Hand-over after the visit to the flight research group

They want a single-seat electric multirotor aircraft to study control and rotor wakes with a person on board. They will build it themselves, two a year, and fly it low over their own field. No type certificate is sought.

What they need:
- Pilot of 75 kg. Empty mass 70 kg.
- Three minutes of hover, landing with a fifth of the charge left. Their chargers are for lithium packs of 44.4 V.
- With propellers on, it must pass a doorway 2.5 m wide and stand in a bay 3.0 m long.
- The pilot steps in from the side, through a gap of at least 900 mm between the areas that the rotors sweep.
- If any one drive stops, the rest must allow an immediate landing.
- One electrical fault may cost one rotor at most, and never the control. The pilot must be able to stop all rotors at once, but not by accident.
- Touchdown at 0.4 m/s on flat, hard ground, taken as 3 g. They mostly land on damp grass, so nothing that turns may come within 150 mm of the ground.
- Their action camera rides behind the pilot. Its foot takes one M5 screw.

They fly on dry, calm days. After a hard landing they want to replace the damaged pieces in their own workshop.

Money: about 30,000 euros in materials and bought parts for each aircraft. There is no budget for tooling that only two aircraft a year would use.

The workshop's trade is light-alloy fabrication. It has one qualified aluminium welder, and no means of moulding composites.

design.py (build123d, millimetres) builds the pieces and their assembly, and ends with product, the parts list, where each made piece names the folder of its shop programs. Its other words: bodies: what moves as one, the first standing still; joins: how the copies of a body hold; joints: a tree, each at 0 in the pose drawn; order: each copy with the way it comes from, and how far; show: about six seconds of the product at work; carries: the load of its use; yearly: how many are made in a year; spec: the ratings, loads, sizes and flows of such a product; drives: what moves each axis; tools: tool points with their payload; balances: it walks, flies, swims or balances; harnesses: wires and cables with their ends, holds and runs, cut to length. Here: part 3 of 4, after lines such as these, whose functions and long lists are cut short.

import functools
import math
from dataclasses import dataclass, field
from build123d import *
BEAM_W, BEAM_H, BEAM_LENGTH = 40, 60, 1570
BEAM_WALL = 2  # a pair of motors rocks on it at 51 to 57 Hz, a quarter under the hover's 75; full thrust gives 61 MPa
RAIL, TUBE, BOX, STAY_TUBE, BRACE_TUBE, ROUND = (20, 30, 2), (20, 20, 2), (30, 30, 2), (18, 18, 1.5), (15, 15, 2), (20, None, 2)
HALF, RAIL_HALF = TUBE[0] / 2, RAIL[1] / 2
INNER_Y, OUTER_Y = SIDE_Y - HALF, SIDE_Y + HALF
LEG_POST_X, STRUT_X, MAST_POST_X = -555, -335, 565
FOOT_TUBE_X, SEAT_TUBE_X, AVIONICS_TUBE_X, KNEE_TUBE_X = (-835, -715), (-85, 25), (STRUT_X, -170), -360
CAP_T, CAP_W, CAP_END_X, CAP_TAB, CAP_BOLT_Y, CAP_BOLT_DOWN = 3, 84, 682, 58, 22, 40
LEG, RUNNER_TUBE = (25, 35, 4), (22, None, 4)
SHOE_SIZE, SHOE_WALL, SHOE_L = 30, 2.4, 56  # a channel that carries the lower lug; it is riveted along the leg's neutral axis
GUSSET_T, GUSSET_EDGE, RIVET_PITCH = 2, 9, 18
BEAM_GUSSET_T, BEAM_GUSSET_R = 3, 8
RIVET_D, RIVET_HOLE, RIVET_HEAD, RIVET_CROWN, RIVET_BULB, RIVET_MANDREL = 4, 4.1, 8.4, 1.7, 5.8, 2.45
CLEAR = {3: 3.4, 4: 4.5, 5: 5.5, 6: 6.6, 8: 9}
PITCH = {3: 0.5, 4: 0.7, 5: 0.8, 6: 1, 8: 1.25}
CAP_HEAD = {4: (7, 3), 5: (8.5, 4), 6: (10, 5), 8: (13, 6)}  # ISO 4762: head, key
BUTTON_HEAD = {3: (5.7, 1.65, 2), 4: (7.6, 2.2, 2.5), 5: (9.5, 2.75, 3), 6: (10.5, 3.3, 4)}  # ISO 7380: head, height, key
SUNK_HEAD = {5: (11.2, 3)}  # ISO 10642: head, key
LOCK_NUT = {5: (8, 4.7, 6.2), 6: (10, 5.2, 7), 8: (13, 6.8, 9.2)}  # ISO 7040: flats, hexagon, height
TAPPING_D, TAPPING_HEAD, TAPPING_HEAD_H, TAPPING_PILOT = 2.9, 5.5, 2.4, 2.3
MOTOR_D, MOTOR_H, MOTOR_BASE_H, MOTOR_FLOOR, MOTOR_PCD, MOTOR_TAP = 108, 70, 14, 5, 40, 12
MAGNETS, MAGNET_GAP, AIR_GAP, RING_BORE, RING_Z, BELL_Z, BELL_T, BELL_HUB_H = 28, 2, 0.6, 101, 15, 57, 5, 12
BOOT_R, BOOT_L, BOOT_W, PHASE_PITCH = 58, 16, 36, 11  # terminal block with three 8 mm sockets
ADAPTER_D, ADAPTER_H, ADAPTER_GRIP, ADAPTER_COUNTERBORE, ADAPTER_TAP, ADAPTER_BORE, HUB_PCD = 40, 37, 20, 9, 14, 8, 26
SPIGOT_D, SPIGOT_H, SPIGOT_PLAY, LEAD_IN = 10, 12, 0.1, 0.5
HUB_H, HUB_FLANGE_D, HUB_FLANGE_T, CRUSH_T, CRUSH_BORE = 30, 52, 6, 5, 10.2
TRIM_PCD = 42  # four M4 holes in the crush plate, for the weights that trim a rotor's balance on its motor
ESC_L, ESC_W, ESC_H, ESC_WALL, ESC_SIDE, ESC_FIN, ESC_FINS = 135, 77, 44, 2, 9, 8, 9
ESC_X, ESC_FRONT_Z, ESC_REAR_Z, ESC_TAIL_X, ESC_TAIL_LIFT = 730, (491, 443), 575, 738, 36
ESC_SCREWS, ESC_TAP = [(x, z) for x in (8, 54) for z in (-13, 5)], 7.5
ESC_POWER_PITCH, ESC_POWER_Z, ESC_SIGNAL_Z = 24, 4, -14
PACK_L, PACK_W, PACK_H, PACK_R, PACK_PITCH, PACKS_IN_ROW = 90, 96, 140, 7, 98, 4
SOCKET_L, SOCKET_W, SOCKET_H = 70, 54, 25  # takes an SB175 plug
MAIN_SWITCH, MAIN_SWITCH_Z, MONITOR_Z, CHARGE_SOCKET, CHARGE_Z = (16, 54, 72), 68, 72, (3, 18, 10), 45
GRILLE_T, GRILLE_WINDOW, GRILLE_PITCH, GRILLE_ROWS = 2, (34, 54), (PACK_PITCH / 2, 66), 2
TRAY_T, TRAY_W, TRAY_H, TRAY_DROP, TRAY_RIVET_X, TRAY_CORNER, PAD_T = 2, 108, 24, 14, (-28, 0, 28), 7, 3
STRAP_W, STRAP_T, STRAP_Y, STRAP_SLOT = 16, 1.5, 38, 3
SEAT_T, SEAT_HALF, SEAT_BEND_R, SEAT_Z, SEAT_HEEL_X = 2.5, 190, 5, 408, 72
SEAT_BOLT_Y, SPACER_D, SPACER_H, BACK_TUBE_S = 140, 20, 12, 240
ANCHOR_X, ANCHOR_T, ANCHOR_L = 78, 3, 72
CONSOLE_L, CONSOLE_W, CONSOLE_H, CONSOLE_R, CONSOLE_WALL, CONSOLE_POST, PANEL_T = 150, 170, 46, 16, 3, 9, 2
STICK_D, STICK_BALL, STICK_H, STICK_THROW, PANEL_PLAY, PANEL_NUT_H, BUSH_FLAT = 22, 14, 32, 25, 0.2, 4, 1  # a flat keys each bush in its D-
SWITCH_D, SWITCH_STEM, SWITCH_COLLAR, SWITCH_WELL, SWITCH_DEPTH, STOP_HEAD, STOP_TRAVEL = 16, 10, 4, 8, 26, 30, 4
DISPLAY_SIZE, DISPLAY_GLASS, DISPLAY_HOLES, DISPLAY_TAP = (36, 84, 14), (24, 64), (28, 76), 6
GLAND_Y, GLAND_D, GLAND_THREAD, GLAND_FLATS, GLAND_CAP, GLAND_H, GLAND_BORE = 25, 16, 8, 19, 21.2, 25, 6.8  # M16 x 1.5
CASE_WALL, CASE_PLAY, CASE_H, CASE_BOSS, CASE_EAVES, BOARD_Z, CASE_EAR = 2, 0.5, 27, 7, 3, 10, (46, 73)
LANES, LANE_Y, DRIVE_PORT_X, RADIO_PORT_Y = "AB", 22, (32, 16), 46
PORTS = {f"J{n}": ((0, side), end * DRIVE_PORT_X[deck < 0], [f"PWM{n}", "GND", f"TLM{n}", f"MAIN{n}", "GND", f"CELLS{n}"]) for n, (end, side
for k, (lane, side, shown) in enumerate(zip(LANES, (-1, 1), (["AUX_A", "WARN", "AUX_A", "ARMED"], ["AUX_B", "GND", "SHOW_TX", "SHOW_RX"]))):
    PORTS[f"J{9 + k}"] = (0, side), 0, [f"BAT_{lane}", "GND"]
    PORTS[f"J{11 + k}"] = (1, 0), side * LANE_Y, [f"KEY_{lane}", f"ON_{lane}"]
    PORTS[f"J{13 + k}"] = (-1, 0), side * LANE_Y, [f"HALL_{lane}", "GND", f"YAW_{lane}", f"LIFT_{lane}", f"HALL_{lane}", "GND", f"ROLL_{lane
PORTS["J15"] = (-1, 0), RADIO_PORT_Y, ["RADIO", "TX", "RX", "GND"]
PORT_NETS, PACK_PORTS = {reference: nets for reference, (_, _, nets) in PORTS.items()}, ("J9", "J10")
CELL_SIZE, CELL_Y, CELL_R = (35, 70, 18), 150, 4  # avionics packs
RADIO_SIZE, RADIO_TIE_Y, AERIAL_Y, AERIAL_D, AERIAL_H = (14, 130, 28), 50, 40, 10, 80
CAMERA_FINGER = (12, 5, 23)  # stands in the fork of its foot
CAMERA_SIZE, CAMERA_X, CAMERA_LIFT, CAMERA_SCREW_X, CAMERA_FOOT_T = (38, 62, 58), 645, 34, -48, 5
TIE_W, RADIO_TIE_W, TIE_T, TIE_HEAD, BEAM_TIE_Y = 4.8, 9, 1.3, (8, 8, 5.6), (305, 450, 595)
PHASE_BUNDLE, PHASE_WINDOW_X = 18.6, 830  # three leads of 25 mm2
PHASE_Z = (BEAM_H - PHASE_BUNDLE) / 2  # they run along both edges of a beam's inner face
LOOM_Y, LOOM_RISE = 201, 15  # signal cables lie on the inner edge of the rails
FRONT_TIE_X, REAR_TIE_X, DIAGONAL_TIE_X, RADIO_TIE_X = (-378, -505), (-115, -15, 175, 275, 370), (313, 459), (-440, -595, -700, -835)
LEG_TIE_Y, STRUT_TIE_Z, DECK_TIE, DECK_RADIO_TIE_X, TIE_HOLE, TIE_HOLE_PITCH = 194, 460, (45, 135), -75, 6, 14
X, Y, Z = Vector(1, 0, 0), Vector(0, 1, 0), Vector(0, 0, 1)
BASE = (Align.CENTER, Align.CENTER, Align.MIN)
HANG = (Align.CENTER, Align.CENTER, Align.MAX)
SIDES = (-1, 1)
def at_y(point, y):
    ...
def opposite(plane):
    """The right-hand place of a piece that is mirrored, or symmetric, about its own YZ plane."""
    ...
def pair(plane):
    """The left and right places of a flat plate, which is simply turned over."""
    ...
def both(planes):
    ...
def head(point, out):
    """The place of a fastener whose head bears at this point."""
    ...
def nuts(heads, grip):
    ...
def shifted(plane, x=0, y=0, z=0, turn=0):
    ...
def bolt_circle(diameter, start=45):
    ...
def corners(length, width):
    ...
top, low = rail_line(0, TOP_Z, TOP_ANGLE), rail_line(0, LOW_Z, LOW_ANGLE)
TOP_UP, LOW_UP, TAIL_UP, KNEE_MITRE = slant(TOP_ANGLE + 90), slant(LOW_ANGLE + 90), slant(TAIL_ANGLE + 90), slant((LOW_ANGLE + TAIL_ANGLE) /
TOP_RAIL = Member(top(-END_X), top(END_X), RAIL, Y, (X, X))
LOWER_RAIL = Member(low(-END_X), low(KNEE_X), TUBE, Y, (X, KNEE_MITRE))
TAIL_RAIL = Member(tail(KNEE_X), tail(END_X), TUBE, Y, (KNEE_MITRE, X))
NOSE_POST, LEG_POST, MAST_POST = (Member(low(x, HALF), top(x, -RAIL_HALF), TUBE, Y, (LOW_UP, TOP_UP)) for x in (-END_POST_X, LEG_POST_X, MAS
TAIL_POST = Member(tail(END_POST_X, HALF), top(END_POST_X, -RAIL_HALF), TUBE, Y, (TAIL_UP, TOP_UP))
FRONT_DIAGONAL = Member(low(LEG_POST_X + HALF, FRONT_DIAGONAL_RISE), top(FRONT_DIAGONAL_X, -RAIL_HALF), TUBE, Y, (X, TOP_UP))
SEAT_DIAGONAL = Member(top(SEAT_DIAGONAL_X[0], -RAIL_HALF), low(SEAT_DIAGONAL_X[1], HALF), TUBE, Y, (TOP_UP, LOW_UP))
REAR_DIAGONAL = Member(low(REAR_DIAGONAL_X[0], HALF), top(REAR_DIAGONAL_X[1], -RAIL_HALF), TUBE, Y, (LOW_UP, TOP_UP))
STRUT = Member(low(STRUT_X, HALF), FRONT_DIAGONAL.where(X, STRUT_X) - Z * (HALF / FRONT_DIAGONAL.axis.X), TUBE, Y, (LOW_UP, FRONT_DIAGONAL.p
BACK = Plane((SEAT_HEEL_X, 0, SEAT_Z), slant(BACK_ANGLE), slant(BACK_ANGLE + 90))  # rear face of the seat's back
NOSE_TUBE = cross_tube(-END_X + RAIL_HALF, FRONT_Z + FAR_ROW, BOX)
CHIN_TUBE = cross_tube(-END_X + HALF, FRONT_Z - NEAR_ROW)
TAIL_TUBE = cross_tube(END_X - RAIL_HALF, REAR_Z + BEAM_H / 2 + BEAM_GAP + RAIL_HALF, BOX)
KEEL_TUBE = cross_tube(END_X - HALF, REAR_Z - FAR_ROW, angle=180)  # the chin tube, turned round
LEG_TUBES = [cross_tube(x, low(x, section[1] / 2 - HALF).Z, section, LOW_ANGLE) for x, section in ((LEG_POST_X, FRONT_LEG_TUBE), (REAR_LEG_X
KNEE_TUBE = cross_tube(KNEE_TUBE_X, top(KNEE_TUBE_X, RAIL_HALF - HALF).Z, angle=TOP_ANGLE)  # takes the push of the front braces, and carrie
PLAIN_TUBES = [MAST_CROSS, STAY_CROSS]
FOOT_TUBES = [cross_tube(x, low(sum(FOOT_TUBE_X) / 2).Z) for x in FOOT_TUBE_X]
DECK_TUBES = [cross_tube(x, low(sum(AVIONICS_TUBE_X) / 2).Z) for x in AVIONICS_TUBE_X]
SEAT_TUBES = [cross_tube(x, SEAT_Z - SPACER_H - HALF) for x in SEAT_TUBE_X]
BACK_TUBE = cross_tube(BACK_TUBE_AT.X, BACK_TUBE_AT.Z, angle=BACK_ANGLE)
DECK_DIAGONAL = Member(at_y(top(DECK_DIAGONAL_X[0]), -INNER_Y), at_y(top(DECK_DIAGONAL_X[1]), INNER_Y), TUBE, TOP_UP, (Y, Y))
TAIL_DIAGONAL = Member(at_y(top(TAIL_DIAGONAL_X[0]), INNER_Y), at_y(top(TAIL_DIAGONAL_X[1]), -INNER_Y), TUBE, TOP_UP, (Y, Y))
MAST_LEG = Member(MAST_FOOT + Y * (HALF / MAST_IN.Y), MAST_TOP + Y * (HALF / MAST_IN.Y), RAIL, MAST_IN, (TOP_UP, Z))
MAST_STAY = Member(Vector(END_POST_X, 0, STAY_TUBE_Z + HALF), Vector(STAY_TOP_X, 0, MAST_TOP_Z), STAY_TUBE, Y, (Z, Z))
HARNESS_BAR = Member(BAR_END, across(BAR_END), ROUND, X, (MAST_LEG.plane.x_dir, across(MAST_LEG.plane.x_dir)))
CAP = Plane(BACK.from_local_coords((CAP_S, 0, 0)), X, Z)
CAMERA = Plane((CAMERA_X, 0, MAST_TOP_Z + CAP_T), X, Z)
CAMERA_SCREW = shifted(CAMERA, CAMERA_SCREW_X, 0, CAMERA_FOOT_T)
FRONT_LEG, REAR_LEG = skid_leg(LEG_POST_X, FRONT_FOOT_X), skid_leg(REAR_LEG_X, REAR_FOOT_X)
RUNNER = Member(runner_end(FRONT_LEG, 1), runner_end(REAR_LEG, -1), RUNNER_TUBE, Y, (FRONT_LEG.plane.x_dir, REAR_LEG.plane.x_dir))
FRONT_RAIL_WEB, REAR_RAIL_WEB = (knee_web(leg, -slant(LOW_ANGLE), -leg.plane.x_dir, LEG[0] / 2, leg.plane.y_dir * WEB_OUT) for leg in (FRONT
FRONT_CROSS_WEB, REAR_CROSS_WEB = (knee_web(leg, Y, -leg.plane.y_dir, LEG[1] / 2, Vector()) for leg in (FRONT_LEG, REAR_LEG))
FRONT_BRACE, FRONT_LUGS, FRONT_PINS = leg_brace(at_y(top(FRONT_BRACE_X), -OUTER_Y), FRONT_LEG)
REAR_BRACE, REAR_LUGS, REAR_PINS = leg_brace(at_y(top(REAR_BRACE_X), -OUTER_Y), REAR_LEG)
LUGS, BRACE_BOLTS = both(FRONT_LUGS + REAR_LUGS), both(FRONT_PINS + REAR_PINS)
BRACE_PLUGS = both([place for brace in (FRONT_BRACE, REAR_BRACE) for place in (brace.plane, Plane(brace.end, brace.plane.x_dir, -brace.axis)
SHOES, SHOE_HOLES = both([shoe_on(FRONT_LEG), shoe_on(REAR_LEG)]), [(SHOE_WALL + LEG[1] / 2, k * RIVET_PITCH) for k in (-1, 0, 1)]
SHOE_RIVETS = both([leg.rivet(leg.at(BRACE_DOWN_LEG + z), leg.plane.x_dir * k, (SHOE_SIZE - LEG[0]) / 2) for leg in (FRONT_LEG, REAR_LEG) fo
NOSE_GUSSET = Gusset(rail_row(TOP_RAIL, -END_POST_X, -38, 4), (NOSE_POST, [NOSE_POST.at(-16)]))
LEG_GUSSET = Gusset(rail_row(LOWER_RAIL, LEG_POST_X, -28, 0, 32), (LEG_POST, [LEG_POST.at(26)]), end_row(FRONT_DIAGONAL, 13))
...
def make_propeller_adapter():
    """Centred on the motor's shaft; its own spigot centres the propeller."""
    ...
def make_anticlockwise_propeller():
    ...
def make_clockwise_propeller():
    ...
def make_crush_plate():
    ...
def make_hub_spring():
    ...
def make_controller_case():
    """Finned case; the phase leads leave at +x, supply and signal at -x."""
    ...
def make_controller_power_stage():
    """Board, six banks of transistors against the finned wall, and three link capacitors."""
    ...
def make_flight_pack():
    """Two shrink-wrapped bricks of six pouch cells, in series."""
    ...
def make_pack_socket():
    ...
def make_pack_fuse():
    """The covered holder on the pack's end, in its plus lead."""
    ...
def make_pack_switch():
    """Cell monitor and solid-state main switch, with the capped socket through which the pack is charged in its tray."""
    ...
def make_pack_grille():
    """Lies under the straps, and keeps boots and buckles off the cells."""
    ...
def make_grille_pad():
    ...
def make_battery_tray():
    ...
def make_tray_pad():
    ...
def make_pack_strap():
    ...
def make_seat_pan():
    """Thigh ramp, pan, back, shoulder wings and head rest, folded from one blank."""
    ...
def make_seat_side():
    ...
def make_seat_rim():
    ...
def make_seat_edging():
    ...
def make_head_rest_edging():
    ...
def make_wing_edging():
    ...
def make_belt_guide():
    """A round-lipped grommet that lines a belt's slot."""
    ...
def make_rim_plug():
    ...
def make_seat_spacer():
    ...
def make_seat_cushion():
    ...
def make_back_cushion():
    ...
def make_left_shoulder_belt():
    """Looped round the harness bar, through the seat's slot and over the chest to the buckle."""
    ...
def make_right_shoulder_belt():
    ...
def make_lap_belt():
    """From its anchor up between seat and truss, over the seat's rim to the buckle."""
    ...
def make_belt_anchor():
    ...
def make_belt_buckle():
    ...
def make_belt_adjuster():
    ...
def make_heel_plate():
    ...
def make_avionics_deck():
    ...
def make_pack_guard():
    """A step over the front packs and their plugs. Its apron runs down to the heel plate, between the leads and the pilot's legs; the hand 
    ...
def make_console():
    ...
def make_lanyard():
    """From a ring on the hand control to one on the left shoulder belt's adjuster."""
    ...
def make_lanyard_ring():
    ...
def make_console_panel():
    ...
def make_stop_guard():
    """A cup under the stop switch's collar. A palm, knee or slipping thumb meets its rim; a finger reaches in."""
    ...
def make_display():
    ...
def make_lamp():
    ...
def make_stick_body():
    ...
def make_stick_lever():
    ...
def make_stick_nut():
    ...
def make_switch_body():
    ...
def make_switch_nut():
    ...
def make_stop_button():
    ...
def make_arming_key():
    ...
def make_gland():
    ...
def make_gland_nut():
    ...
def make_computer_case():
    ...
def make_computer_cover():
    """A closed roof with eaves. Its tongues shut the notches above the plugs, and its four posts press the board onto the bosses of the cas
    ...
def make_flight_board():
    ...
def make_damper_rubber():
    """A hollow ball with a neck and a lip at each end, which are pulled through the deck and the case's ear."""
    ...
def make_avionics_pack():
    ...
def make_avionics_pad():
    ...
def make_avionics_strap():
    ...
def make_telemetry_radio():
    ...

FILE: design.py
def make_radio_tie():
    deep, high = RADIO_SIZE[0], RADIO_SIZE[2] / 2
    return loop(outline([(-BOX[0], -RAIL_HALF), (0, -RAIL_HALF), (deep, -high), (deep, high), (0, RAIL_HALF), (-BOX[0], RAIL_HALF)]), TIE_T, RADIO_TIE_W)


def make_camera():
    deep, wide, high = CAMERA_SIZE
    with BuildPart() as camera:
        with Locations((0, 0, CAMERA_LIFT)):
            Box(deep, wide, high, align=BASE)
        fillet(camera.edges(), 7)
        with Locations((0, wide / 4, CAMERA_LIFT + high)):
            Cylinder(5, 6)
        with Locations((0, 0, CAMERA_LIFT)):
            Box(*CAMERA_FINGER, align=HANG)
        with Locations(head((0, 0, CAMERA_LIFT / 2), Y)):  # for the thumb screw
            Hole(CLEAR[5] / 2)
    return camera.part


def make_camera_lens():
    deep, wide, high = CAMERA_SIZE
    with BuildPart() as lens:
        with BuildSketch(Plane((-deep / 2, -wide / 8, CAMERA_LIFT + high * 0.56), Y, -X)):
            RectangleRounded(32, 32, 7)
        extrude(amount=8)
        with Locations(lens.faces().sort_by(Axis.X)[0]):
            Hole(11, 2)
    return lens.part


def make_camera_foot():
    with BuildPart() as foot:
        with BuildSketch():
            with Locations((CAMERA_SCREW_X / 2, 0)):
                RectangleRounded(abs(CAMERA_SCREW_X) + 24, 40, 8)
            with Locations((CAMERA_SCREW_X, 0)):
                Circle(CLEAR[5] / 2, mode=Mode.SUBTRACT)
        extrude(amount=CAMERA_FOOT_T)
        Box(16, 16, CAMERA_LIFT, align=BASE)
        with Locations((0, 0, CAMERA_LIFT / 2)):
            Cylinder(9, 44, rotation=(90, 0, 0))
        add(make_camera(), mode=Mode.SUBTRACT)
    return foot.part


# ================================================================ Fasteners
def socket_screw(size, length, head_outline, key, deep):
    r, high = size / 2, head_outline[-1][1]
    with BuildPart() as screw:
        add(turned([(0, -length), (r - LEAD_IN, -length), (r, LEAD_IN - length), *head_outline, (0, high)]))
        with BuildSketch(Plane.XY.offset(high)):
            RegularPolygon(key / 2, 6, major_radius=False)
        extrude(amount=-deep, mode=Mode.SUBTRACT)
    return screw.part


def make_cap_screw(size, length):
    wide, key = CAP_HEAD[size]
    return socket_screw(size, length, [(size / 2, 0), (wide / 2, 0), (wide / 2, size - LEAD_IN), (wide / 2 - LEAD_IN, size)], key, size / 2)


def make_button_screw(size, length):
    wide, high, key = BUTTON_HEAD[size]
    return socket_screw(size, length, [(size / 2, 0), (wide / 2, 0), (wide / 2, high / 6), (wide * 0.4, high * 0.6), (wide / 4, high)], key, high * 0.6)


def make_sunk_screw(size, length):
    wide, key = SUNK_HEAD[size]
    return socket_screw(size, length, [(size / 2, (size - wide) / 2), (wide / 2, 0)], key, 2)


def make_tapping_screw(length):
    r, wide = TAPPING_D / 2, TAPPING_HEAD / 2
    with BuildPart() as screw:
        add(turned([(0, -length), (0.3, -length), (r, TAPPING_HEAD_H - length), (r, 0), (wide, 0), (wide, TAPPING_HEAD_H - 1), (wide - 1, TAPPING_HEAD_H), (0, TAPPING_HEAD_H)]))
        with Locations(Location((0, 0, TAPPING_HEAD_H)), Location((0, 0, TAPPING_HEAD_H), 90)):
            Box(3, 0.7, 3, mode=Mode.SUBTRACT)
    return screw.part


def make_lock_nut(size):
    flats, hexagon, high = LOCK_NUT[size]
    with BuildPart() as nut:
        with BuildSketch():
            RegularPolygon(flats / 2, 6, major_radius=False)
        extrude(amount=hexagon)
        Cylinder(flats * 0.47, high, align=BASE)
        Hole(size / 2)
    return nut.part


def make_blind_rivet(grip):
    """As set, with the stub of its mandrel."""
    r, core = RIVET_D / 2, RIVET_MANDREL / 2
    return turned([(0, 0.5), (core, 0.5), (core, RIVET_CROWN), (RIVET_HEAD / 2, RIVET_CROWN / 3), (RIVET_HEAD / 2, 0), (r, 0), (r, -grip), (RIVET_BULB / 2, -grip), (RIVET_BULB / 2, -grip - r),
                   (core, -grip - RIVET_D - 1), (0, -grip - RIVET_D - 1)])


# ================================================================ Assembly
def placed(piece, planes):
    return [plane.location * piece for plane in planes]


if __name__ == "__main__":
    stators, bells = [r.stator for r in ROTORS], [r.bell for r in ROTORS]
    assembly = Compound(children=[
        TOP_RAIL.plane.location * make_left_top_rail(),  # Left top rail-1
        opposite(TOP_RAIL.plane).location * make_right_top_rail(),  # Right top rail-1
        LOWER_RAIL.plane.location * make_left_lower_rail(),  # Left lower rail-1
        opposite(LOWER_RAIL.plane).location * make_right_lower_rail(),  # Right lower rail-1
        TAIL_RAIL.plane.location * make_left_tail_rail(),  # Left tail rail-1
        opposite(TAIL_RAIL.plane).location * make_right_tail_rail(),  # Right tail rail-1

        NOSE_POST.plane.location * make_left_nose_post(),  # Left nose post-1
        opposite(NOSE_POST.plane).location * make_right_nose_post(),  # Right nose post-1
        LEG_POST.plane.location * make_left_leg_post(),  # Left leg post-1
        opposite(LEG_POST.plane).location * make_right_leg_post(),  # Right leg post-1
        MAST_POST.plane.location * make_left_mast_post(),  # Left mast post-1
        opposite(MAST_POST.plane).location * make_right_mast_post(),  # Right mast post-1
        TAIL_POST.plane.location * make_left_tail_post(),  # Left tail post-1
        opposite(TAIL_POST.plane).location * make_right_tail_post(),  # Right tail post-1
        FRONT_DIAGONAL.plane.location * make_left_front_diagonal(),  # Left front diagonal-1
        opposite(FRONT_DIAGONAL.plane).location * make_right_front_diagonal(),  # Right front diagonal-1
        SEAT_DIAGONAL.plane.location * make_left_seat_diagonal(),  # Left seat diagonal-1
        opposite(SEAT_DIAGONAL.plane).location * make_right_seat_diagonal(),  # Right seat diagonal-1
        REAR_DIAGONAL.plane.location * make_left_rear_diagonal(),  # Left rear diagonal-1
        opposite(REAR_DIAGONAL.plane).location * make_right_rear_diagonal(),  # Right rear diagonal-1
        MAST_LEG.plane.location * make_left_mast_leg(),  # Left mast leg-1
        opposite(MAST_LEG.plane).location * make_right_mast_leg(),  # Right mast leg-1
        FRONT_LEG.plane.location * make_left_front_leg(),  # Left front leg-1
        opposite(FRONT_LEG.plane).location * make_right_front_leg(),  # Right front leg-1
        REAR_LEG.plane.location * make_left_rear_leg(),  # Left rear leg-1
        opposite(REAR_LEG.plane).location * make_right_rear_leg(),  # Right rear leg-1
        RUNNER.plane.location * make_left_runner(),  # Left runner-1
        opposite(RUNNER.plane).location * make_right_runner(),  # Right runner-1
        *placed(make_strut(), both([STRUT.plane])),  # Strut
        *placed(make_front_brace(), both([FRONT_BRACE.plane])),  # Front brace
        *placed(make_rear_brace(), both([REAR_BRACE.plane])),  # Rear brace
        NOSE_TUBE.plane.location * make_nose_tube(),  # Nose tube-1
        TAIL_TUBE.plane.location * make_tail_tube(),  # Tail tube-1
        *placed(make_chin_tube(), [CHIN_TUBE.plane, KEEL_TUBE.plane]),  # Chin tube
        LEG_TUBES[0].plane.location * make_front_leg_tube(),  # Front leg tube-1
        LEG_TUBES[1].plane.location * make_rear_leg_tube(),  # Rear leg tube-1
        *placed(make_cross_tube(), [tube.plane for tube in PLAIN_TUBES]),  # Cross tube
        FOOT_TUBES[0].plane.location * make_heel_tube(),  # Heel tube-1
        FOOT_TUBES[1].plane.location * make_apron_tube(),  # Apron tube-1
        KNEE_TUBE.plane.location * make_knee_tube(),  # Knee tube-1
        *placed(make_deck_tube(), [tube.plane for tube in DECK_TUBES]),  # Deck tube
        *placed(make_seat_tube(), [tube.plane for tube in (*SEAT_TUBES, BACK_TUBE)]),  # Seat tube
        DECK_DIAGONAL.plane.location * make_deck_diagonal(),  # Deck diagonal-1
        TAIL_DIAGONAL.plane.location * make_tail_diagonal(),  # Tail diagonal-1
        MAST_STAY.plane.location * make_mast_stay(),  # Mast stay-1
        HARNESS_BAR.plane.location * make_harness_bar(),  # Harness bar-1
        *placed(make_nose_gusset(), pair(NOSE_GUSSET.plane)),  # Nose gusset
        *placed(make_leg_gusset(), pair(LEG_GUSSET.plane)),  # Leg gusset
        *placed(make_apex_gusset(), pair(APEX_GUSSET.plane)),  # Apex gusset
        *placed(make_seat_gusset(), pair(SEAT_GUSSET.plane)),  # Seat gusset
        MAST_GUSSET.plane.location * make_left_mast_gusset(),  # Left mast gusset-1
        opposite(MAST_GUSSET.plane).location * make_right_mast_gusset(),  # Right mast gusset-1
        *placed(make_knee_gusset(), pair(KNEE_GUSSET.plane)),  # Knee gusset
        *placed(make_tail_gusset(), pair(TAIL_GUSSET.plane)),  # Tail gusset
        *placed(make_front_side_plate(), pair(FRONT_PLATE.plane)),  # Front side plate
        *placed(make_front_rail_web(), pair(FRONT_RAIL_WEB[0])),  # Front rail web
        *placed(make_front_cross_web(), pair(FRONT_CROSS_WEB[0])),  # Front cross web
        *placed(make_rear_side_plate(), pair(REAR_PLATE.plane)),  # Rear side plate
        *placed(make_rear_rail_web(), pair(REAR_RAIL_WEB[0])),  # Rear rail web
        *placed(make_rear_cross_web(), pair(REAR_CROSS_WEB[0])),  # Rear cross web
        *placed(make_brace_lug(), LUGS),  # Brace lug
        *placed(make_brace_shoe(), SHOES),  # Brace shoe
        *placed(make_brace_plug(), BRACE_PLUGS),  # Brace plug
        *placed(make_frame_bush(), FRAME_BUSHES),  # Frame bush
        *placed(make_anchor_bush(), ANCHOR_BUSHES),  # Anchor bush
        CAP.location * make_mast_cap(),  # Mast cap-1
        *placed(make_beam(), [beam.plane for beam in BEAMS]),  # Beam
        *placed(make_beam_gusset(), BEAM_GUSSETS),  # Beam gusset
        *placed(make_beam_packer(), PACKERS),  # Beam packer
        *placed(make_crush_sleeve(), SLEEVES),  # Crush sleeve
        *placed(make_beam_tie(), BEAM_TIES),  # Beam tie
        *placed(make_saddle(), [r.saddle for r in ROTORS]),  # Saddle
        *placed(make_motor_base(), stators),  # Motor base
        *placed(make_motor_heat_sink(), stators),  # Motor heat sink
        *placed(make_motor_stator(), stators),  # Motor stator
        *placed(make_motor_winding(), stators),  # Motor winding
        *placed(make_base_bearing_outer(), stators),  # Base bearing outer
        *placed(make_bell_bearing_outer(), stators),  # Bell bearing outer
        *placed(make_base_bearing_inner(), bells),  # Base bearing inner
        *placed(make_bell_bearing_inner(), bells),  # Bell bearing inner
        *placed(make_motor_shaft(), bells),  # Motor shaft
        *placed(make_motor_circlip(), bells),  # Motor circlip
        *placed(make_motor_magnets(), bells),  # Motor magnets
        *placed(make_motor_ring(), bells),  # Motor ring
        *placed(make_motor_bell(), bells),  # Motor bell
        *placed(make_propeller_adapter(), [r.adapter for r in ROTORS]),  # Propeller adapter
        *placed(make_anticlockwise_propeller(), [r.propeller for r in ROTORS if r.hand > 0]),  # Anticlockwise propeller
        *placed(make_clockwise_propeller(), [r.propeller for r in ROTORS if r.hand < 0]),  # Clockwise propeller
        *placed(make_crush_plate(), [r.crush_plate for r in ROTORS]),  # Crush plate
        *placed(make_hub_spring(), HUB_SPRINGS),  # Hub spring
        *placed(make_controller_case(), [r.esc for r in ROTORS]),  # Controller case
        *placed(make_controller_power_stage(), [r.esc for r in ROTORS]),  # Controller power stage
        *placed(make_flight_pack(), [r.pack for r in ROTORS]),  # Flight pack
        *placed(make_pack_socket(), [r.pack for r in ROTORS]),  # Pack socket
        *placed(make_pack_fuse(), [r.pack for r in ROTORS]),  # Pack fuse
        *placed(make_pack_switch(), [r.pack for r in ROTORS]),  # Pack switch
        *placed(make_pack_grille(), [place.offset(PAD_T + GRILLE_T / 2) for place in GRILLES]),  # Pack grille
        *placed(make_grille_pad(), GRILLES),  # Grille pad
        *placed(make_battery_tray(), TRAYS),  # Battery tray
        *placed(make_tray_pad(), [tray.offset(TRAY_T) for tray in TRAYS]),  # Tray pad
        *placed(make_pack_strap(), [shifted(r.pack, y=k * STRAP_Y) for r in ROTORS for k in SIDES]),  # Pack strap
        SEAT.location * make_seat_pan(),  # Seat pan-1
        *placed(make_seat_side(), pair(SEAT_SIDE)),  # Seat side
        *placed(make_seat_rim(), pair(SEAT_SIDE)),  # Seat rim
        SEAT_LIP.location * make_seat_edging(),  # Seat edging-1
        *placed(make_head_rest_edging(), pair(BACK_MIDDLE)),  # Head rest edging
        *placed(make_wing_edging(), pair(WING)),  # Wing edging
        *placed(make_belt_guide(), BELT_GUIDES),  # Belt guide
        *placed(make_rim_plug(), RIM_PLUGS),  # Rim plug
        *placed(make_seat_spacer(), [bolt.offset(-SEAT_T - SPACER_H) for bolt in SEAT_BOLTS]),  # Seat spacer
        SEAT.offset(SEAT_T).location * make_seat_cushion(),  # Seat cushion-1
        BACK.offset(SEAT_T).location * make_back_cushion(),  # Back cushion-1
        Plane.XY.location * make_left_shoulder_belt(),  # Left shoulder belt-1
        Plane.XY.location * make_right_shoulder_belt(),  # Right shoulder belt-1
        *placed(make_lap_belt(), [LAP, shifted(LAP, turn=180)]),  # Lap belt
        *placed(make_belt_anchor(), ANCHORS),  # Belt anchor
        BUCKLE.location * make_belt_buckle(),  # Belt buckle-1
        *placed(make_belt_adjuster(), ADJUSTERS),  # Belt adjuster
        FOOT_PLATE.location * make_heel_plate(),  # Heel plate-1
        DECK.location * make_avionics_deck(),  # Avionics deck-1
        GUARD.location * make_pack_guard(),  # Pack guard-1
        Plane.XY.location * make_lanyard(),  # Lanyard-1
        *placed(make_lanyard_ring(), LINKS),  # Lanyard ring
        CONSOLE.location * make_console(),  # Console-1
        PANEL.offset(-PANEL_T / 2).location * make_console_panel(),  # Console panel-1
        STOP.location * make_stop_button(),  # Stop button-1
        KEY.location * make_arming_key(),  # Arming key-1
        COMPUTER.location * make_computer_case(),  # Computer case-1
        COMPUTER.offset(CASE_H).location * make_computer_cover(),  # Computer cover-1
        COMPUTER.offset(BOARD_Z).location * make_flight_board(),  # Flight board-1
        RADIO.location * make_telemetry_radio(),  # Telemetry radio-1
        CAMERA.location * make_camera(),  # Camera-1
        CAMERA.location * make_camera_lens(),  # Camera lens-1
        CAMERA.location * make_camera_foot(),  # Camera foot-1
        SHROUD.location * make_stop_guard(),  # Stop guard-1
        DISPLAY.location * make_display(),  # Display-1
        LAMPS[0].location * make_lamp(),  # Warning lamp-1
        LAMPS[1].location * make_lamp(),  # Armed lamp-1
        STOP.location * make_switch_body(),  # Stop switch-1
        KEY.location * make_switch_body(),  # Key switch-1
        *placed(make_switch_nut(), [SHROUD, *LAMPS, KEY]),  # Switch nut
        *placed(make_stick_body(), STICKS),  # Stick body
        *placed(make_stick_lever(), STICKS),  # Stick lever
        *placed(make_stick_nut(), STICKS),  # Stick nut
        *placed(make_gland(), GLANDS),  # Gland
        *placed(make_gland_nut(), [gland.offset(PANEL_T - CONSOLE_WALL) for gland in GLANDS]),  # Gland nut
        *placed(make_avionics_pad(), [cell.offset(-PAD_T) for cell in CELLS]),  # Avionics pad
        *placed(make_damper_rubber(), DAMPERS),  # Damper rubber
        *placed(make_avionics_pack(), CELLS),  # Avionics pack
        *placed(make_avionics_strap(), CELLS),  # Avionics strap
        *placed(make_radio_tie(), [shifted(RADIO, y=side * RADIO_TIE_Y) for side in SIDES]),  # Radio tie
        *placed(make_blind_rivet(GUSSET_T + TUBE[2]), RIVETS),  # Rivet
        *placed(make_blind_rivet((SHOE_SIZE - LEG[0]) / 2 + LEG[2]), SHOE_RIVETS),  # Shoe rivet
        *placed(make_blind_rivet(BEAM_GUSSET_T + BEAM_WALL), BEAM_RIVETS),  # Beam rivet
        *placed(make_cap_screw(6, 80), BEAM_BOLTS),  # Beam bolt
        *placed(make_button_screw(6, 60), SADDLE_BOLTS),  # Saddle bolt
        *placed(make_sunk_screw(5, 16), MOTOR_SCREWS),  # Motor screw
        *placed(make_cap_screw(5, 30), ADAPTER_SCREWS),  # Adapter screw
        *placed(make_cap_screw(5, 50), HUB_BOLTS),  # Hub bolt
        *placed(make_button_screw(4, 8), ESC_SCREW_HEADS),  # Controller screw
        *placed(make_button_screw(6, 25), BRACE_BOLTS),  # Brace bolt
        *placed(make_button_screw(6, 45), SEAT_BOLTS),  # Seat bolt
        *placed(make_button_screw(6, 35), FRAME_BOLTS),  # Frame bolt
        *placed(make_button_screw(6, 16), HEAD_BOLTS),  # Head rest bolt
        *placed(make_cap_screw(8, 40), ANCHOR_BOLTS),  # Anchor bolt
        *placed(make_button_screw(5, 16), [CAMERA_SCREW]),  # Camera screw
        *placed(make_button_screw(3, 6), DISPLAY_SCREWS),  # Display screw
        *placed(make_tapping_screw(13), PANEL_SCREWS),  # Panel screw
        *placed(make_tapping_screw(25), CASE_SCREWS),  # Cover screw
        *placed(make_lock_nut(5), nuts([CAMERA_SCREW], CAMERA_FOOT_T + CAP_T)),  # Nut M5
        *placed(make_lock_nut(6), [nut for group in M6_SETS.values() for nut in group]),  # Nut M6
        *placed(make_lock_nut(8), nuts(ANCHOR_BOLTS, GUSSET_T + TUBE[0] + ANCHOR_T)),  # Nut M8
    ])


# ================================================================ Wiring
# Rails
#   44.4 V, eight times: each flight pack feeds one controller, through its slow 150 A fuse, its pre-charging main switch and an SB175 plug; 103 A in the hover, 235 A for seconds
#   7.4 V, once a lane: an avionics pack on J9 (A) or J10 (B), through its own 750 mA fuse and its own pole of the key switch on J11 or J12; 0.3 A
#   5 V, 1 A, and 3.3 V, once a lane, from its own regulators; the lanes share only ground. Sticks, lamps, display and radio each hang on a resettable fuse
#   RUN, 5 V 0.1 A, once a lane: a transistor, which that lane's pole of the stop button turns off without the processor. It feeds the lane's output buffer and the main switches
# Loads
#   motors 1 to 8: controllers 1 to 8 (250 A), by the phase leads; they have no brake or encoder, and stand in the slipstream
#   drives 1 to 8: J1 to J8, each with a cable to the controller (throttle out; amps and heat back) and one to the pack (main switch out; cell volts and heat back).
#     Either lane drives each output through a diode and a resistor, so a cut or shorted cable costs one rotor. The sixteen answers are read in turn through a multiplexer
#   hand control: a cable a lane, J13 and J14, each with its own channel of both sticks and its own pole of the stop button; lane A lights the lamps, lane B runs the display
#   telemetry radio: J15, on lane B; each lane has its processor, two motion sensors and a barometer on the board
# Faults
#   Lane A flies while its heartbeat and its RUN stand; otherwise a watchdog hands all eight outputs to lane B, and the pilot is told to land.
#   The stop button's poles close to stop, as a magneto switch does: a broken wire stops nothing, a shorted one only its lane, and both together end the throttle pulses and open all main switches.
#   The craft arms only after both lanes have seen the button pressed and released. An open stick wire is pulled under the stick's valid 0.3 to 3 V.
#   The display shows the weakest pack, the seconds left and the hottest controller; the red lamp flashes from 35% of charge, from 80 C, and on any fault.
PACK_AMPS, PHASE_AMPS = 115, 122  # without end, with some climb
# Free lengths of the runs
SUPPLY_LENGTHS = {"front upper": (145,), "front lower": (114, 126), "rear upper": (160,), "rear lower": (235,)}
PHASE_LENGTHS = {"front upper": 160, "front lower": 157, "rear upper": 165, "rear lower": 175}
SIGNAL_LENGTHS = {"front upper": (80, 130, 100), "front lower": (85, 120, 195), "rear upper": (80, 215, 110), "rear lower": (85, 165, 200)}  # at the board, the controller and the pack
TRUNK_LENGTHS, DIAGONAL_RISER = {-1: (135, 54), 1: (120, 175)}, 185  # front and rear: onto the rail, and off it
MOTOR_TAIL, RADIO_LENGTHS, AVIONICS_LEAD, KEY_LENGTHS = 107, (110, 105, 165, 170), 55, ((115, 140), (70, 135))
CONTROL_RISER, CONTROL_SLACK, CONTROL_STUB = 140, 300, 10
CONTROL_TAILS = {"near stick": 125, "far stick": 150, "stop": 45, "near lamp": 50, "far lamp": 110, "display": 85}
UNDER_UNIT = 9  # where the wires turn up to a unit in the panel
DRIVE_CABLE, RADIO_CABLE, CONTROL_CABLE = ({"kind": f"{cores}x0.14 screened cable", "d": d} for cores, d in ((3, 4), (4, 4.4), (14, 6.6)))  # cores 1 across, as JST GH contacts take
CORE_COLOURS = ("white", "brown", "green", "yellow", "grey", "pink", "blue", "red", "black", "violet", "grey-pink", "red-blue", "white-green", "brown-green")  # DIN 47100


def terminal(copy, by, plane, at, out, **more):
    return {"on": copy, "by": by, "at": plane.from_local_coords(at), "out": plane.from_local_coords(out) - plane.origin, "row": plane.x_dir if out.Y else plane.y_dir, **more}


def port(reference):
    return {"board": "Flight board-1", "ref": reference, "out": (*PORTS[reference][0], 0)}


def tie(copy, at, along):
    return {"tie": copy, "at": at, "along": along}


def tape(copy, at, along):
    return {"by": "tape", "on": copy, "at": at, "along": along}


def numbered(holds):
    return {f"t{n}": hold for n, hold in enumerate(holds, 1)}


def taut(holds):
    """A run from hold to hold, each stretch cut a little longer than the straight way."""
    run = []
    for name, hold in holds.items():
        run += [math.ceil((hold["at"] - holds[run[-1]]["at"]).length), name] if run else [name]
    return run


def cable(kind, reference, pins, to, amps):
    return {**kind, "from": reference, "to": to, "cores": [[PORT_NETS[reference][pin - 1], str(pin), str(n), colour, amps] for n, (pin, colour) in enumerate(zip(pins, CORE_COLOURS), 1)]}


def supply_leads(r):
    """Those that cross the foot well are tied behind the apron."""
    first, *rest = SUPPLY_LENGTHS[r.berth]
    holds = {"apron": {**tie("Pack guard-1", APRON_TIES[r.side > 0].offset(-PHASE_PITCH).origin, APRON_TIES[r.side > 0].y_dir * r.side), "after": "Pack guard-1"}} if rest else {}
    return {"name": f"Supply {r.name}", "after": "Pack strap-16", "holds": holds,
            "ends": {"pack": terminal(f"Pack socket-{r.number}", "SB175", r.pack, (PACK_L / 2, 0, PACK_H + SOCKET_H / 2), X, keyed="the rotor's number, on plug and pack"),
                     "esc": terminal(f"Controller case-{r.number}", "lead", r.esc, (-ESC_L / 2, 0, ESC_POWER_Z), -X, pitch=ESC_POWER_PITCH)},
            "runs": [["pack", first, *holds, *rest, "esc"]],
            "wires": [[f"PACK{r.number}{pole}", f"pack.{pin}", f"esc.{pin}", f"35 mm2 silicone {colour}", PACK_AMPS] for pin, pole, colour in ((1, "+", "red"), (2, "-", "black"))]}


def phase_leads(r):
    """Two leads are crossed on the motors that turn the other way about their own base."""
    outboard, inner = Y * r.side, X * -r.end
    lane = at_y(r.beam.start, 0) + inner * (BEAM_W + PHASE_BUNDLE) / 2 + Z * r.deck * PHASE_Z
    holds = numbered({"by": f"Beam tie-{3 * ((r.number - 1) // 2) + n}", "at": lane + outboard * y, "along": outboard} for n, y in enumerate(BEAM_TIE_Y, 1))
    window = Vector(r.end * PHASE_WINDOW_X, r.side * OUTER_Y, shifted(r.esc, PHASE_WINDOW_X - ESC_X).origin.Z)  # between side plate and end post
    pins = (1, 2, 3) if r.hand == r.deck else (1, 3, 2)
    return {"name": f"Phases {r.name}", "after": "Controller screw-32",
            "ends": {"esc": terminal(f"Controller case-{r.number}", "lead", r.esc, (ESC_L / 2, 0, -ESC_FIN / 2), X, pitch=PHASE_PITCH, row=r.esc.z_dir),
                     "motor": terminal(f"Motor base-{r.number}", "bullet", r.stator, (BOOT_R, 0, MOTOR_BASE_H / 2), X, pitch=PHASE_PITCH, amps=200, mm2=25)},
            "holds": holds,
            "runs": [{"via": ["esc", PHASE_LENGTHS[r.berth], window, "t1"], "cover": "braid"},
                     [*taut(holds), MOTOR_TAIL, lane + outboard * (BEAM_TIE_Y[-1] + BEAM_W) + Z * r.deck * PHASE_Z, "motor"]],
            "wires": [[f"{phase}{r.number}", f"esc.{n}", f"motor.{pin}", "25 mm2 silicone black", PHASE_AMPS] for n, (phase, pin) in enumerate(zip("UVW", pins), 1)]}

def signal_loom(upper, lower):
    """Along the lower rail to the leg tube, and from there to both controllers and both packs of a corner. The upper rear controller's cable climbs the diagonal."""
    end, side, hand, cross = upper.end, upper.side, HANDS[upper.side > 0], LEG_TUBES[upper.end > 0]
    holds = numbered(tie(f"{hand} lower rail-1", at_y(low(x, LOOM_RISE), side * LOOM_Y), LOWER_RAIL.axis * end) for x in (REAR_TIE_X if end > 0 else FRONT_TIE_X))
    runs, ends, cables = [["deck", TRUNK_LENGTHS[end][0], *taut(holds), TRUNK_LENGTHS[end][1], "leg"]], {}, []
    holds["deck"] = tie("Avionics deck-1", DECK_TIES[end, side] + Z * (LOOM_RISE - HALF), Y * side)
    holds["leg"] = tape(f"{ENDS[end > 0]} leg tube-1", at_y(cross.start, side * LEG_TIE_Y) + LOW_UP * (cross.section[1] / 2 + LOOM_RISE - HALF), LOWER_RAIL.axis * end)
    if end > 0:
        climb = {f"d{n}": tie(f"{hand} rear diagonal-1", at_y(REAR_DIAGONAL.where(X, x), side * (INNER_Y - DRIVE_CABLE["d"] / 2)), REAR_DIAGONAL.axis) for n, x in enumerate(DIAGONAL_TIE_X, 1)}
        holds.update(climb)
        runs.append(["t3", DIAGONAL_RISER, *taut(climb)])
    for r in (upper, lower):
        plug, esc, pack, lengths = f"J{r.number}", f"esc{r.number}", f"pack{r.number}", SIGNAL_LENGTHS[r.berth]
        ends[plug] = {**port(plug), "keyed": "the rotor's number, on plug and cover"}
        ends[esc] = terminal(f"Controller case-{r.number}", "lead", r.esc, (-ESC_L / 2, 0, ESC_SIGNAL_Z), -X)
        ends[pack] = terminal(f"Pack switch-{r.number}", "M8 3", r.pack, (PACK_L / 2 + MAIN_SWITCH[0], 0, MONITOR_Z), X, after="Pack strap-16", keyed="each reaches its own pack")
        runs += [[plug, lengths[0], "deck"], ["d2" if r.berth == "rear upper" else "leg", lengths[1], esc], ["leg", lengths[2], pack]]
        cables += [cable(DRIVE_CABLE, plug, (1, 2, 3), esc, 0.02), cable(DRIVE_CABLE, plug, (4, 5, 6), pack, 0.02)]
    return {"name": f"Signals {upper.corner}", "after": "Flight board-1", "ends": ends, "holds": holds, "runs": runs, "cables": cables}


def radio_cable():
    lane = LOOM_Y + 1
    holds = numbered([tie("Strut-2", Vector(STRUT_X, lane, STRUT_TIE_Z), Z)] + [tie("Right top rail-1", at_y(top(x), lane), -TOP_RAIL.axis) for x in RADIO_TIE_X])
    return {"name": "Radio", "after": "Radio tie-2", "ends": {"J15": port("J15"), "radio": terminal("Telemetry radio-1", "lead", RADIO, (RADIO_SIZE[0] / 2, RADIO_SIZE[1] / 2, 0), Y)},
            "holds": {**holds, "deck": tie("Avionics deck-1", DECK_TIES["radio"] + Z * RADIO_CABLE["d"] / 2, Y)},
            "runs": [["J15", RADIO_LENGTHS[0], "deck", RADIO_LENGTHS[1], "t1", RADIO_LENGTHS[2], *taut(holds)[2:], RADIO_LENGTHS[3], "radio"]], "cables": [cable(RADIO_CABLE, "J15", (1, 2, 3, 4), "radio", 0.1)]}


def avionics_lead(k, side):
    reference = PACK_PORTS[k - 1]
    return {"name": f"Avionics supply {k}", "after": "Avionics strap-2",
            "ends": {reference: {**port(reference), "keyed": "either pack may go on either socket"},
                     "pack": terminal(f"Avionics pack-{k}", "lead", CELLS[k - 1], (0, -side * CELL_SIZE[1] / 2, CELL_SIZE[2] / 2), Y * -side, pitch=2.5)},
            "runs": [{"via": [reference, AVIONICS_LEAD, "pack"], "cover": "twisted"}],
            "wires": [[net, f"{reference}.{n}", f"pack.{n}", f"AWG22 silicone {colour}", 0.3] for n, (net, colour) in enumerate(zip(PORT_NETS[reference], ("red", "black")), 1)]}


def key_lead(k, side):
    """Round the back of the computer to one pole of the key switch."""
    reference, (near, far) = f"J{10 + k}", KEY_LENGTHS[k - 1]
    return {"name": f"Key {LANES[k - 1]}", "after": "Switch nut-4",
            "ends": {reference: {**port(reference), "keyed": "either pole may go on either socket"}, "key": terminal("Key switch-1", "solder", KEY, (-side * 3, 0, -SWITCH_DEPTH), -Z, pitch=3)},
            "holds": {"deck": tape("Avionics deck-1", Vector(AVIONICS_TUBE_X[1] - side * 3, CASE_EAR[1], DECK_TOP + 1), Y)},
            "runs": [{"via": [reference, near, "deck", far, "key"], "cover": "twisted"}],
            "wires": [[net, f"{reference}.{n}", f"key.{n}", f"AWG26 PTFE {colour}", 0.3] for n, (net, colour) in enumerate(zip(PORT_NETS[reference], ("red", "orange")), 1)]}


def control_cable(k, side):
    """From one lane up to the pack guard and, hanging free, through a gland into the hand control. There its cores go to the units: (copy, place, depth, pins, tail)."""
    reference, gland = f"J{12 + k}", GLANDS[k - 1]
    units = [(f"Stick body-{n}", shifted(place, side * 4), SWITCH_DEPTH, 4, "near stick" if n == k else "far stick") for n, place in enumerate(STICKS, 1)]
    units += [("Stop switch-1", shifted(STOP, 0, side * 4), SWITCH_DEPTH, 2, "stop")]
    units += [("Display-1", DISPLAY, DISPLAY_SIZE[2], 4, "display")] if side > 0 else [("Warning lamp-1", LAMPS[0], SWITCH_DEPTH, 2, "near lamp"), ("Armed lamp-1", LAMPS[1], SWITCH_DEPTH, 2, "far lamp")]
    pins = [f"u{n}.{pin + 1}" for n, unit in enumerate(units) for pin in range(unit[3])]
    return {"name": f"Hand control {LANES[k - 1]}", "after": "Gland nut-2",
            "ends": {reference: {**port(reference), "keyed": "each lies on its own side"}, "fan": {"by": "strip", "at": gland.offset(-CONTROL_STUB).origin, "along": CONSOLE.z_dir},
                     **{f"u{n}": terminal(copy, "solder", place, (0, 0, -depth), -Z, pitch=3) for n, (copy, place, depth, _, _) in enumerate(units)}},
            "holds": {"knee": {**tie("Pack guard-1", TAB_TIES[k - 1].offset(CONTROL_CABLE["d"] / 2).origin, TOP_UP), "after": "Pack guard-1"},
                      "gland": {"by": f"Gland-{k}", "at": gland.origin, "along": CONSOLE.z_dir}},
            "runs": [[reference, CONTROL_RISER, "knee", CONTROL_SLACK, "gland", CONTROL_STUB, "fan"],
                     *[["fan", CONTROL_TAILS[tail], place.offset(-depth - UNDER_UNIT).origin, f"u{n}"] for n, (_, place, depth, _, tail) in enumerate(units)]],
            "cables": [cable(CONTROL_CABLE, reference, range(1, len(pins) + 1), "fan", 0.05)],
            "wires": [[net, f"fan.{n}", pin, f"0.14 mm2 {colour}", 0.05] for n, (net, pin, colour) in enumerate(zip(PORT_NETS[reference], pins, CORE_COLOURS), 1)]}


HANDS, ENDS = ("Left", "Right"), ("Front", "Rear")
HARNESSES = [*map(supply_leads, ROTORS), *map(phase_leads, ROTORS), *map(signal_loom, ROTORS[::2], ROTORS[1::2]), radio_cable(),
             *[harness(k, side) for harness in (avionics_lead, key_lead, control_cable) for k, side in enumerate(SIDES, 1)]]


# ================================================================ Pieces
def made(material, finish, *titles, **more):
    return {title: {"folder": title.lower().replace(" ", "_"), "material": material, "finish": finish, **more} for title in titles}


def bought(name, material, finish, grams, **more):
    return {"bought": name, "material": material, "finish": finish, "grams": grams, **more}


def thread(size, start, end, male=False, pitch=None):
    return {"male": male, "d": size, "pitch": pitch or PITCH[size], "from": start, "to": end}


HANDED = ["top rail", "lower rail", "tail rail", "nose post", "leg post", "mast post", "tail post", "front diagonal", "seat diagonal", "rear diagonal", "mast leg", "front leg", "rear leg", "runner"]
GUSSETS = ["Nose gusset", "Leg gusset", "Apex gusset", "Seat gusset", "Knee gusset", "Tail gusset", "Front side plate", "Rear side plate"]
WEBS = ["Front rail web", "Rear rail web", "Front cross web", "Rear cross web"]
STATOR_PARTS = ["Motor base", "Motor heat sink", "Motor stator", "Motor winding", "Base bearing outer", "Bell bearing outer"]
BELL_PARTS = ["Motor bell", "Motor ring", "Motor magnets", "Motor shaft", "Motor circlip", "Base bearing inner", "Bell bearing inner"]
MOTOR = "brushless outrunner motor 108 x 70, 150 KV, 52 V, 160 A, 240 A for ten seconds, with shielded bearings 6001 and 6201"
CONTROLLER = "sensorless speed controller 52 V 250 A, opto-isolated input, telemetry of volts, amps and heat"
PACK = "lithium polymer battery pack 12S 44.4 V 8 Ah 45C, with slow 150 A fuse, 250 A solid-state main switch with pre-charge, balancing cell protection monitor, thermistor, SB175 and charge sockets"
BELTS = "four-point seat harness, 75 mm webbing, rotary buckle"
LANYARD = "transmitter lanyard, 25 mm webbing, with two split wire rings and a hook-and-loop breakaway"
DAMPER = "push-in silicone damper ball for flight controllers, 12 x 10, for holes of 7 in 2 mm plates, 0.5 N/mm"
STICK = "two-axis Hall thumb joystick 22 mm, 3.3 V, self-centring, two independent channels, keyed bush"
STOP_SWITCH = "latching stop button 16 mm, 30 mm head, twist release, 2 NO, gold contacts, 3 A"
KEY_SWITCH = "key switch 16 mm, two poles, on-off, 3 A 30 V"
ACTION_CAMERA = "action camera with its own battery, in a housing on a foot"
BUSH_THREAD, NUT_THREAD = ((0, 0, -0.5), (0, 0, -10)), ((0, 0, -PANEL_T), (0, 0, -PANEL_T - PANEL_NUT_H))

PIECES = {
    **made("aluminium 6061-T6", "aluminium", *[f"{hand} {title}" for title in HANDED for hand in HANDS], "Strut", "Front brace", "Rear brace", "Nose tube", "Tail tube", "Chin tube", "Cross tube",
           "Heel tube", "Apron tube", "Deck tube", "Seat tube", "Deck diagonal", "Tail diagonal", "Mast stay", "Harness bar", "Beam", "Crush sleeve", "Saddle", *GUSSETS, *WEBS, "Beam gusset",
           "Front leg tube", "Rear leg tube", "Knee tube", "Frame bush", "Anchor bush", "Brace plug", "Brace lug", "Brace shoe", "Beam packer", "Seat spacer", "Heel plate"),
    **made("aluminium 5052-H32", "aluminium", "Mast cap", "Left mast gusset", "Right mast gusset", "Battery tray", "Avionics deck", "Pack guard"),
    **made("aluminium 6061-T6", "aluminium", "Crush plate", threads=[thread(4, (x, y, CRUSH_T), (x, y, 0)) for x, y in bolt_circle(TRIM_PCD, 0)]),
    **made("aluminium 5052-H32", "#26272a paint", "Seat pan", "Seat side", "Seat rim"),
    **made("aluminium 5052-H32", "black anodised", "Console panel", "Pack grille"),
    **made("aluminium 6061-T6", "black anodised", "Propeller adapter", threads=[thread(5, (x, y, ADAPTER_H), (x, y, ADAPTER_H - ADAPTER_TAP)) for x, y in bolt_circle(HUB_PCD)]),
    **made("beech", "beech", "Anticlockwise propeller", "Clockwise propeller"),
    **made("foam", "black foam", "Tray pad", "Avionics pad", "Seat cushion", "Back cushion"),
    **made("foam", "light grey foam", "Grille pad"),
    **made("PA12", "black plastic", "Console", "Stop guard", "Computer case", "Computer cover"),
    **made("FR4", "green", "Flight board"),
    "Motor base": bought(MOTOR, "aluminium", "black anodised", 270, threads=[thread(5, (x, y, 0), (x, y, MOTOR_TAP)) for x, y in bolt_circle(MOTOR_PCD)]),
    "Motor heat sink": bought(MOTOR, "aluminium", "aluminium", 65),
    "Motor stator": bought(MOTOR, "silicon steel", "steel", 600),
    "Motor winding": bought(MOTOR, "copper", "copper", 580),
    "Base bearing outer": bought(MOTOR, "bearing steel", "steel", 16),
    "Base bearing inner": bought(MOTOR, "bearing steel", "steel", 6),
    "Bell bearing outer": bought(MOTOR, "bearing steel", "steel", 27),
    "Bell bearing inner": bought(MOTOR, "bearing steel", "steel", 10),
    "Motor shaft": bought(MOTOR, "stainless steel", "stainless steel", 70),
    "Motor circlip": bought(MOTOR, "spring steel", "blackened steel", 1),
    "Motor magnets": bought(MOTOR, "neodymium", "nickel", 260),
    "Motor ring": bought(MOTOR, "steel", "black paint", 440),
    "Motor bell": bought(MOTOR, "aluminium", "black anodised", 185, threads=[thread(5, (x, y, MOTOR_H), (x, y, MOTOR_H - BELL_HUB_H)) for x, y in bolt_circle(HUB_PCD, 0)]),
    "Controller case": bought(CONTROLLER, "aluminium", "black anodised", 320, threads=[thread(4, (x, k * ESC_W / 2, z), (x, k * (ESC_W / 2 - ESC_TAP), z)) for x, z in ESC_SCREWS for k in SIDES]),
    "Controller power stage": bought(CONTROLLER, "FR4", "green plastic", 136),
    "Flight pack": bought(PACK, "pouch cells in PVC", "#0a35c8 plastic", 2070),
    "Pack socket": bought(PACK, "PC", "grey plastic", 100),
    "Pack fuse": bought(PACK, "PA6", "black plastic", 30),
    "Pack switch": bought(PACK, "PA6", "black plastic", 120),
    "Pack strap": bought("hook-and-loop battery strap 16 x 600", "webbing", "black fabric", 9, flexible=True),
    "Left shoulder belt": bought(BELTS, "webbing", "#e8281e fabric", 110, flexible=True),
    "Right shoulder belt": bought(BELTS, "webbing", "#e8281e fabric", 110, flexible=True),
    "Lap belt": bought(BELTS, "webbing", "#e8281e fabric", 60, flexible=True),
    "Belt anchor": bought(BELTS, "steel", "zinc steel", 90),
    "Belt buckle": bought(BELTS, "aluminium", "black anodised", 260),
    "Belt adjuster": bought(BELTS, "steel", "zinc steel", 48),
    "Lanyard": bought(LANYARD, "webbing", "black fabric", 9, flexible=True),
    "Lanyard ring": bought(LANYARD, "spring steel", "nickel", 1.5),
    "Display": bought("serial panel display 84 x 36, sunlight-readable, 5 V 0.2 W", "ABS", "dark grey plastic", 35, threads=[thread(3, (x, y, 0), (x, y, -DISPLAY_TAP)) for x, y in corners(*DISPLAY_HOLES)]),
    **{title: bought(f"panel indicator lamp 16 mm, high-brightness LED, 5 V 20 mA, {colour}", "PC", f"{colour} plastic", 7, threads=[thread(SWITCH_D, *BUSH_THREAD, True, 1)])
       for title, colour in (("Warning lamp", "red"), ("Armed lamp", "green"))},
    "Stick body": bought(STICK, "PA6", "black plastic", 20, threads=[thread(STICK_D, *BUSH_THREAD, True, 1)]),
    "Stick lever": bought(STICK, "PA6", "dark grey plastic", 4),
    "Stick nut": bought("panel nut M22 x 1", "brass", "nickel", 6, threads=[thread(STICK_D, *NUT_THREAD, False, 1)]),
    "Stop switch": bought(STOP_SWITCH, "PA6", "black plastic", 10, threads=[thread(SWITCH_D, *BUSH_THREAD, True, 1)]),
    "Stop button": bought(STOP_SWITCH, "PA6", "red plastic", 6),
    "Key switch": bought(KEY_SWITCH, "zinc", "chrome", 24, threads=[thread(SWITCH_D, *BUSH_THREAD, True, 1)]),
    "Arming key": bought(KEY_SWITCH, "brass", "nickel", 12),
    "Switch nut": bought("panel nut M16 x 1", "brass", "nickel", 4, threads=[thread(SWITCH_D, *NUT_THREAD, False, 1)]),
    "Gland": {"bought": "GLAND M16", "finish": "black plastic"},
    "Gland nut": bought("panel nut M16 x 1.5", "PA6", "black plastic", 1, threads=[thread(GLAND_D, *NUT_THREAD, False, 1.5)]),
    "Seat edging": bought("rubber U edging for 2.5 mm sheet, 360 long", "rubber EPDM", "black rubber", 35),
    "Head rest edging": bought("rubber U edging for 2.5 mm sheet, 280 long", "rubber EPDM", "grey rubber", 27),
    "Wing edging": bought("rubber U edging for 2.5 mm sheet, 285 long", "rubber EPDM", "black rubber", 28),
    "Belt guide": bought("rubber harness grommet for a slot 76 x 28 in 2.5 mm sheet", "rubber EPDM", "black rubber", 9),
    "Hub spring": bought("pair of conical spring washers DIN 6796 for M5", "spring steel", "blackened steel", 1.4),
    "Rim plug": bought("push-in plug for round tube 16 x 1.5", "LDPE", "black plastic", 1, flexible=True),
    "Damper rubber": bought(DAMPER, "silicone", "black rubber", 0.7, flexible=True),
    "Avionics pack": bought("lithium polymer battery pack 2S 7.4 V 1 Ah, with protection, thermistor and JST XH lead", "pouch cells in PVC", "black plastic", 70),
    "Avionics strap": bought("hook-and-loop battery strap 16 x 200", "webbing", "black fabric", 3, flexible=True),
    "Telemetry radio": bought("telemetry radio 868 MHz, 5 V 0.5 W, with whip aerial", "ABS", "black plastic", 55),
    "Radio tie": bought("cable tie 9 x 200, nylon, black", "PA66", "black plastic", 3, flexible=True),
    "Beam tie": bought("cable tie 4.8 x 300, black, UV-proof nylon", "PA66", "black plastic", 2, flexible=True),
    "Camera": bought(ACTION_CAMERA, "PC", "light grey plastic", 130),
    "Camera lens": bought(ACTION_CAMERA, "PC", "black plastic", 12),
    "Camera foot": bought(ACTION_CAMERA, "PC", "black plastic", 28),
    "Rivet": bought("blind rivet 4 x 8, dome, aluminium, grip 3 to 5", "aluminium AlMg3.5", "aluminium", 0.7, set=True),
    "Shoe rivet": bought("blind rivet 4 x 12, dome, aluminium, set in 6.5", "aluminium AlMg3.5", "aluminium", 0.9, set=True),
    "Beam rivet": bought("blind rivet 4 x 10, dome, aluminium, set in 5", "aluminium AlMg3.5", "aluminium", 0.8, set=True),
    # Motor, adapter and controller screws go in with thread-locking compound; hub bolts have a nylon patch, which still locks after retightening. Neither has a join here
    **{title: {"bought": standard} for title, standard in {
        "Beam bolt": "ISO4762 M6x80", "Saddle bolt": "ISO7380 M6x60", "Motor screw": "ISO10642 M5x16", "Adapter screw": "ISO4762 M5x30", "Hub bolt": "ISO4762 M5x50",
        "Controller screw": "ISO7380 M4x8", "Brace bolt": "ISO7380 M6x25", "Seat bolt": "ISO7380 M6x45", "Frame bolt": "ISO7380 M6x35", "Head rest bolt": "ISO7380 M6x16",
        "Anchor bolt": "ISO4762 M8x40", "Camera screw": "ISO7380 M5x16", "Display screw": "ISO7380 M3x6", "Panel screw": "TAPPING 2.9x13", "Cover screw": "TAPPING 2.9x25",
        "Nut M5": "ISO7040 M5", "Nut M6": "ISO7040 M6", "Nut M8": "ISO7040 M8"}.items()},
}


# ================================================================ Joins and order of assembly
def names(title, count, first=1):
    return [f"{title}-{n}" for n in range(first, first + (count if isinstance(count, int) else len(count)))]


def share(title, rotor, each):
    return names(title, each, (rotor.number - 1) * each + 1)


def put(copies, way, travel=60):
    return {"put": [copies] if isinstance(copies, str) else copies, "from": way, "travel": travel}


def led(copies, *moves):
    return {"put": copies, "path": moves}


def tied(copies, how="tied"):
    return {"put": copies, "in_place": how}


def group(name, steps, way, travel=100):
    return [{"group": name, "steps": steps}, put("@" + name, way, travel)]


def fasten(title, planes, travel, chosen=slice(None)):
    """Steps that fit fasteners along their own axes, those of one direction together."""
    ways = {}
    for name, plane in list(zip(names(title, planes), planes))[chosen]:
        ways.setdefault(tuple(round(v, 5) + 0 for v in plane.z_dir), []).append(name)
    return [put(copies, way, travel) for way, copies in ways.items()]


def m6_nuts(which):
    every = [nut for nuts_of_set in M6_SETS.values() for nut in nuts_of_set]
    first = every.index(M6_SETS[which][0])
    return fasten("Nut M6", every, 12, slice(first, first + len(M6_SETS[which])))


def propeller_of(rotor):
    alike = [r for r in ROTORS if r.hand == rotor.hand]
    return f"{'Anticlockwise' if rotor.hand > 0 else 'Clockwise'} propeller-{alike.index(rotor) + 1}"


# All welds are TIG, with 5356 filler, in a jig, and are dressed flush where a plate lies on them. Rivet and bolt holes are drilled after it, through the plates that they hold.
JOINS, ORDER = [], []


def weld(copy, way, *onto, travel=40):
    JOINS.extend([copy, other, "weld"] for other in onto)
    return put(copy, way, travel)


def side_truss(hand, k, out):
    upper, lower, rising = (f"{hand} {rail} rail-1" for rail in ("top", "lower", "tail"))
    steps = [put(lower, out), weld(rising, out, lower), weld(f"{hand} mast post-1", out, lower), weld(upper, out, f"{hand} mast post-1")]
    steps += [weld(f"{hand} {title}-1", out, upper, lower) for title in ("nose post", "leg post", "seat diagonal", "rear diagonal")]
    return steps + [weld(f"{hand} tail post-1", out, upper, rising), weld(f"{hand} front diagonal-1", out, upper, f"{hand} leg post-1"), weld(f"Strut-{k}", out, lower, f"{hand} front diagonal-1")]


CROSS_TUBES = {"lower rail": ["Chin tube-1", "Heel tube-1", "Apron tube-1", "Front leg tube-1", "Deck tube-1", "Deck tube-2", "Seat tube-1", "Seat tube-2", "Rear leg tube-1"], "tail rail": ["Chin tube-2"],
               "top rail": ["Nose tube-1", "Knee tube-1", "Seat tube-3", "Deck diagonal-1", "Cross tube-1", "Tail diagonal-1", "Tail tube-1"], "tail post": ["Cross tube-2"]}
ORDER += side_truss("Left", 1, -Y) + [weld(tube, Y, f"Left {rail}-1") for rail, tubes in CROSS_TUBES.items() for tube in tubes]
ORDER += group("right truss", side_truss("Right", 2, Y), Y)
JOINS += [[tube, f"Right {rail}-1", "weld"] for rail, tubes in CROSS_TUBES.items() for tube in tubes]
ORDER += fasten("Frame bush", FRAME_BUSHES, 20) + fasten("Anchor bush", ANCHOR_BUSHES, 20)  # welded in and dressed flush
JOINS += [[bush, tube, "weld"] for bush, tube in zip(names("Frame bush", FRAME_BUSHES), [tube for tube, places in BUSHED.items() for _ in places])]
JOINS += [[f"Anchor bush-{k}", f"{hand} lower rail-1", "weld"] for k, hand in enumerate(HANDS, 1)]
MAST_LEGS = [f"{hand} mast leg-1" for hand in HANDS]
ORDER += [weld(leg, Z, f"{hand} top rail-1") for hand, leg in zip(HANDS, MAST_LEGS)]
ORDER += [weld("Harness bar-1", -Z, *MAST_LEGS), weld("Mast stay-1", Z, "Cross tube-2"), weld("Mast cap-1", Z, *MAST_LEGS, "Mast stay-1")]
for k, (hand, side) in enumerate(zip(HANDS, SIDES), 1):
    rail, legs, lugs = f"{hand} lower rail-1", [f"{hand} front leg-1", f"{hand} rear leg-1"], names("Brace lug", 4, 4 * k - 3)
    for end, leg in zip(ENDS, legs):
        ORDER += [weld(leg, -Z, rail, f"{end} leg tube-1"), weld(f"{end} rail web-{k}", -X - Z, rail, leg), weld(f"{end} cross web-{k}", -Z, f"{end} leg tube-1", leg)]
    ORDER += [weld(f"{hand} runner-1", Z, *legs), *[weld(lug, Y * side, f"{hand} top rail-1") for lug in lugs[::2]]]
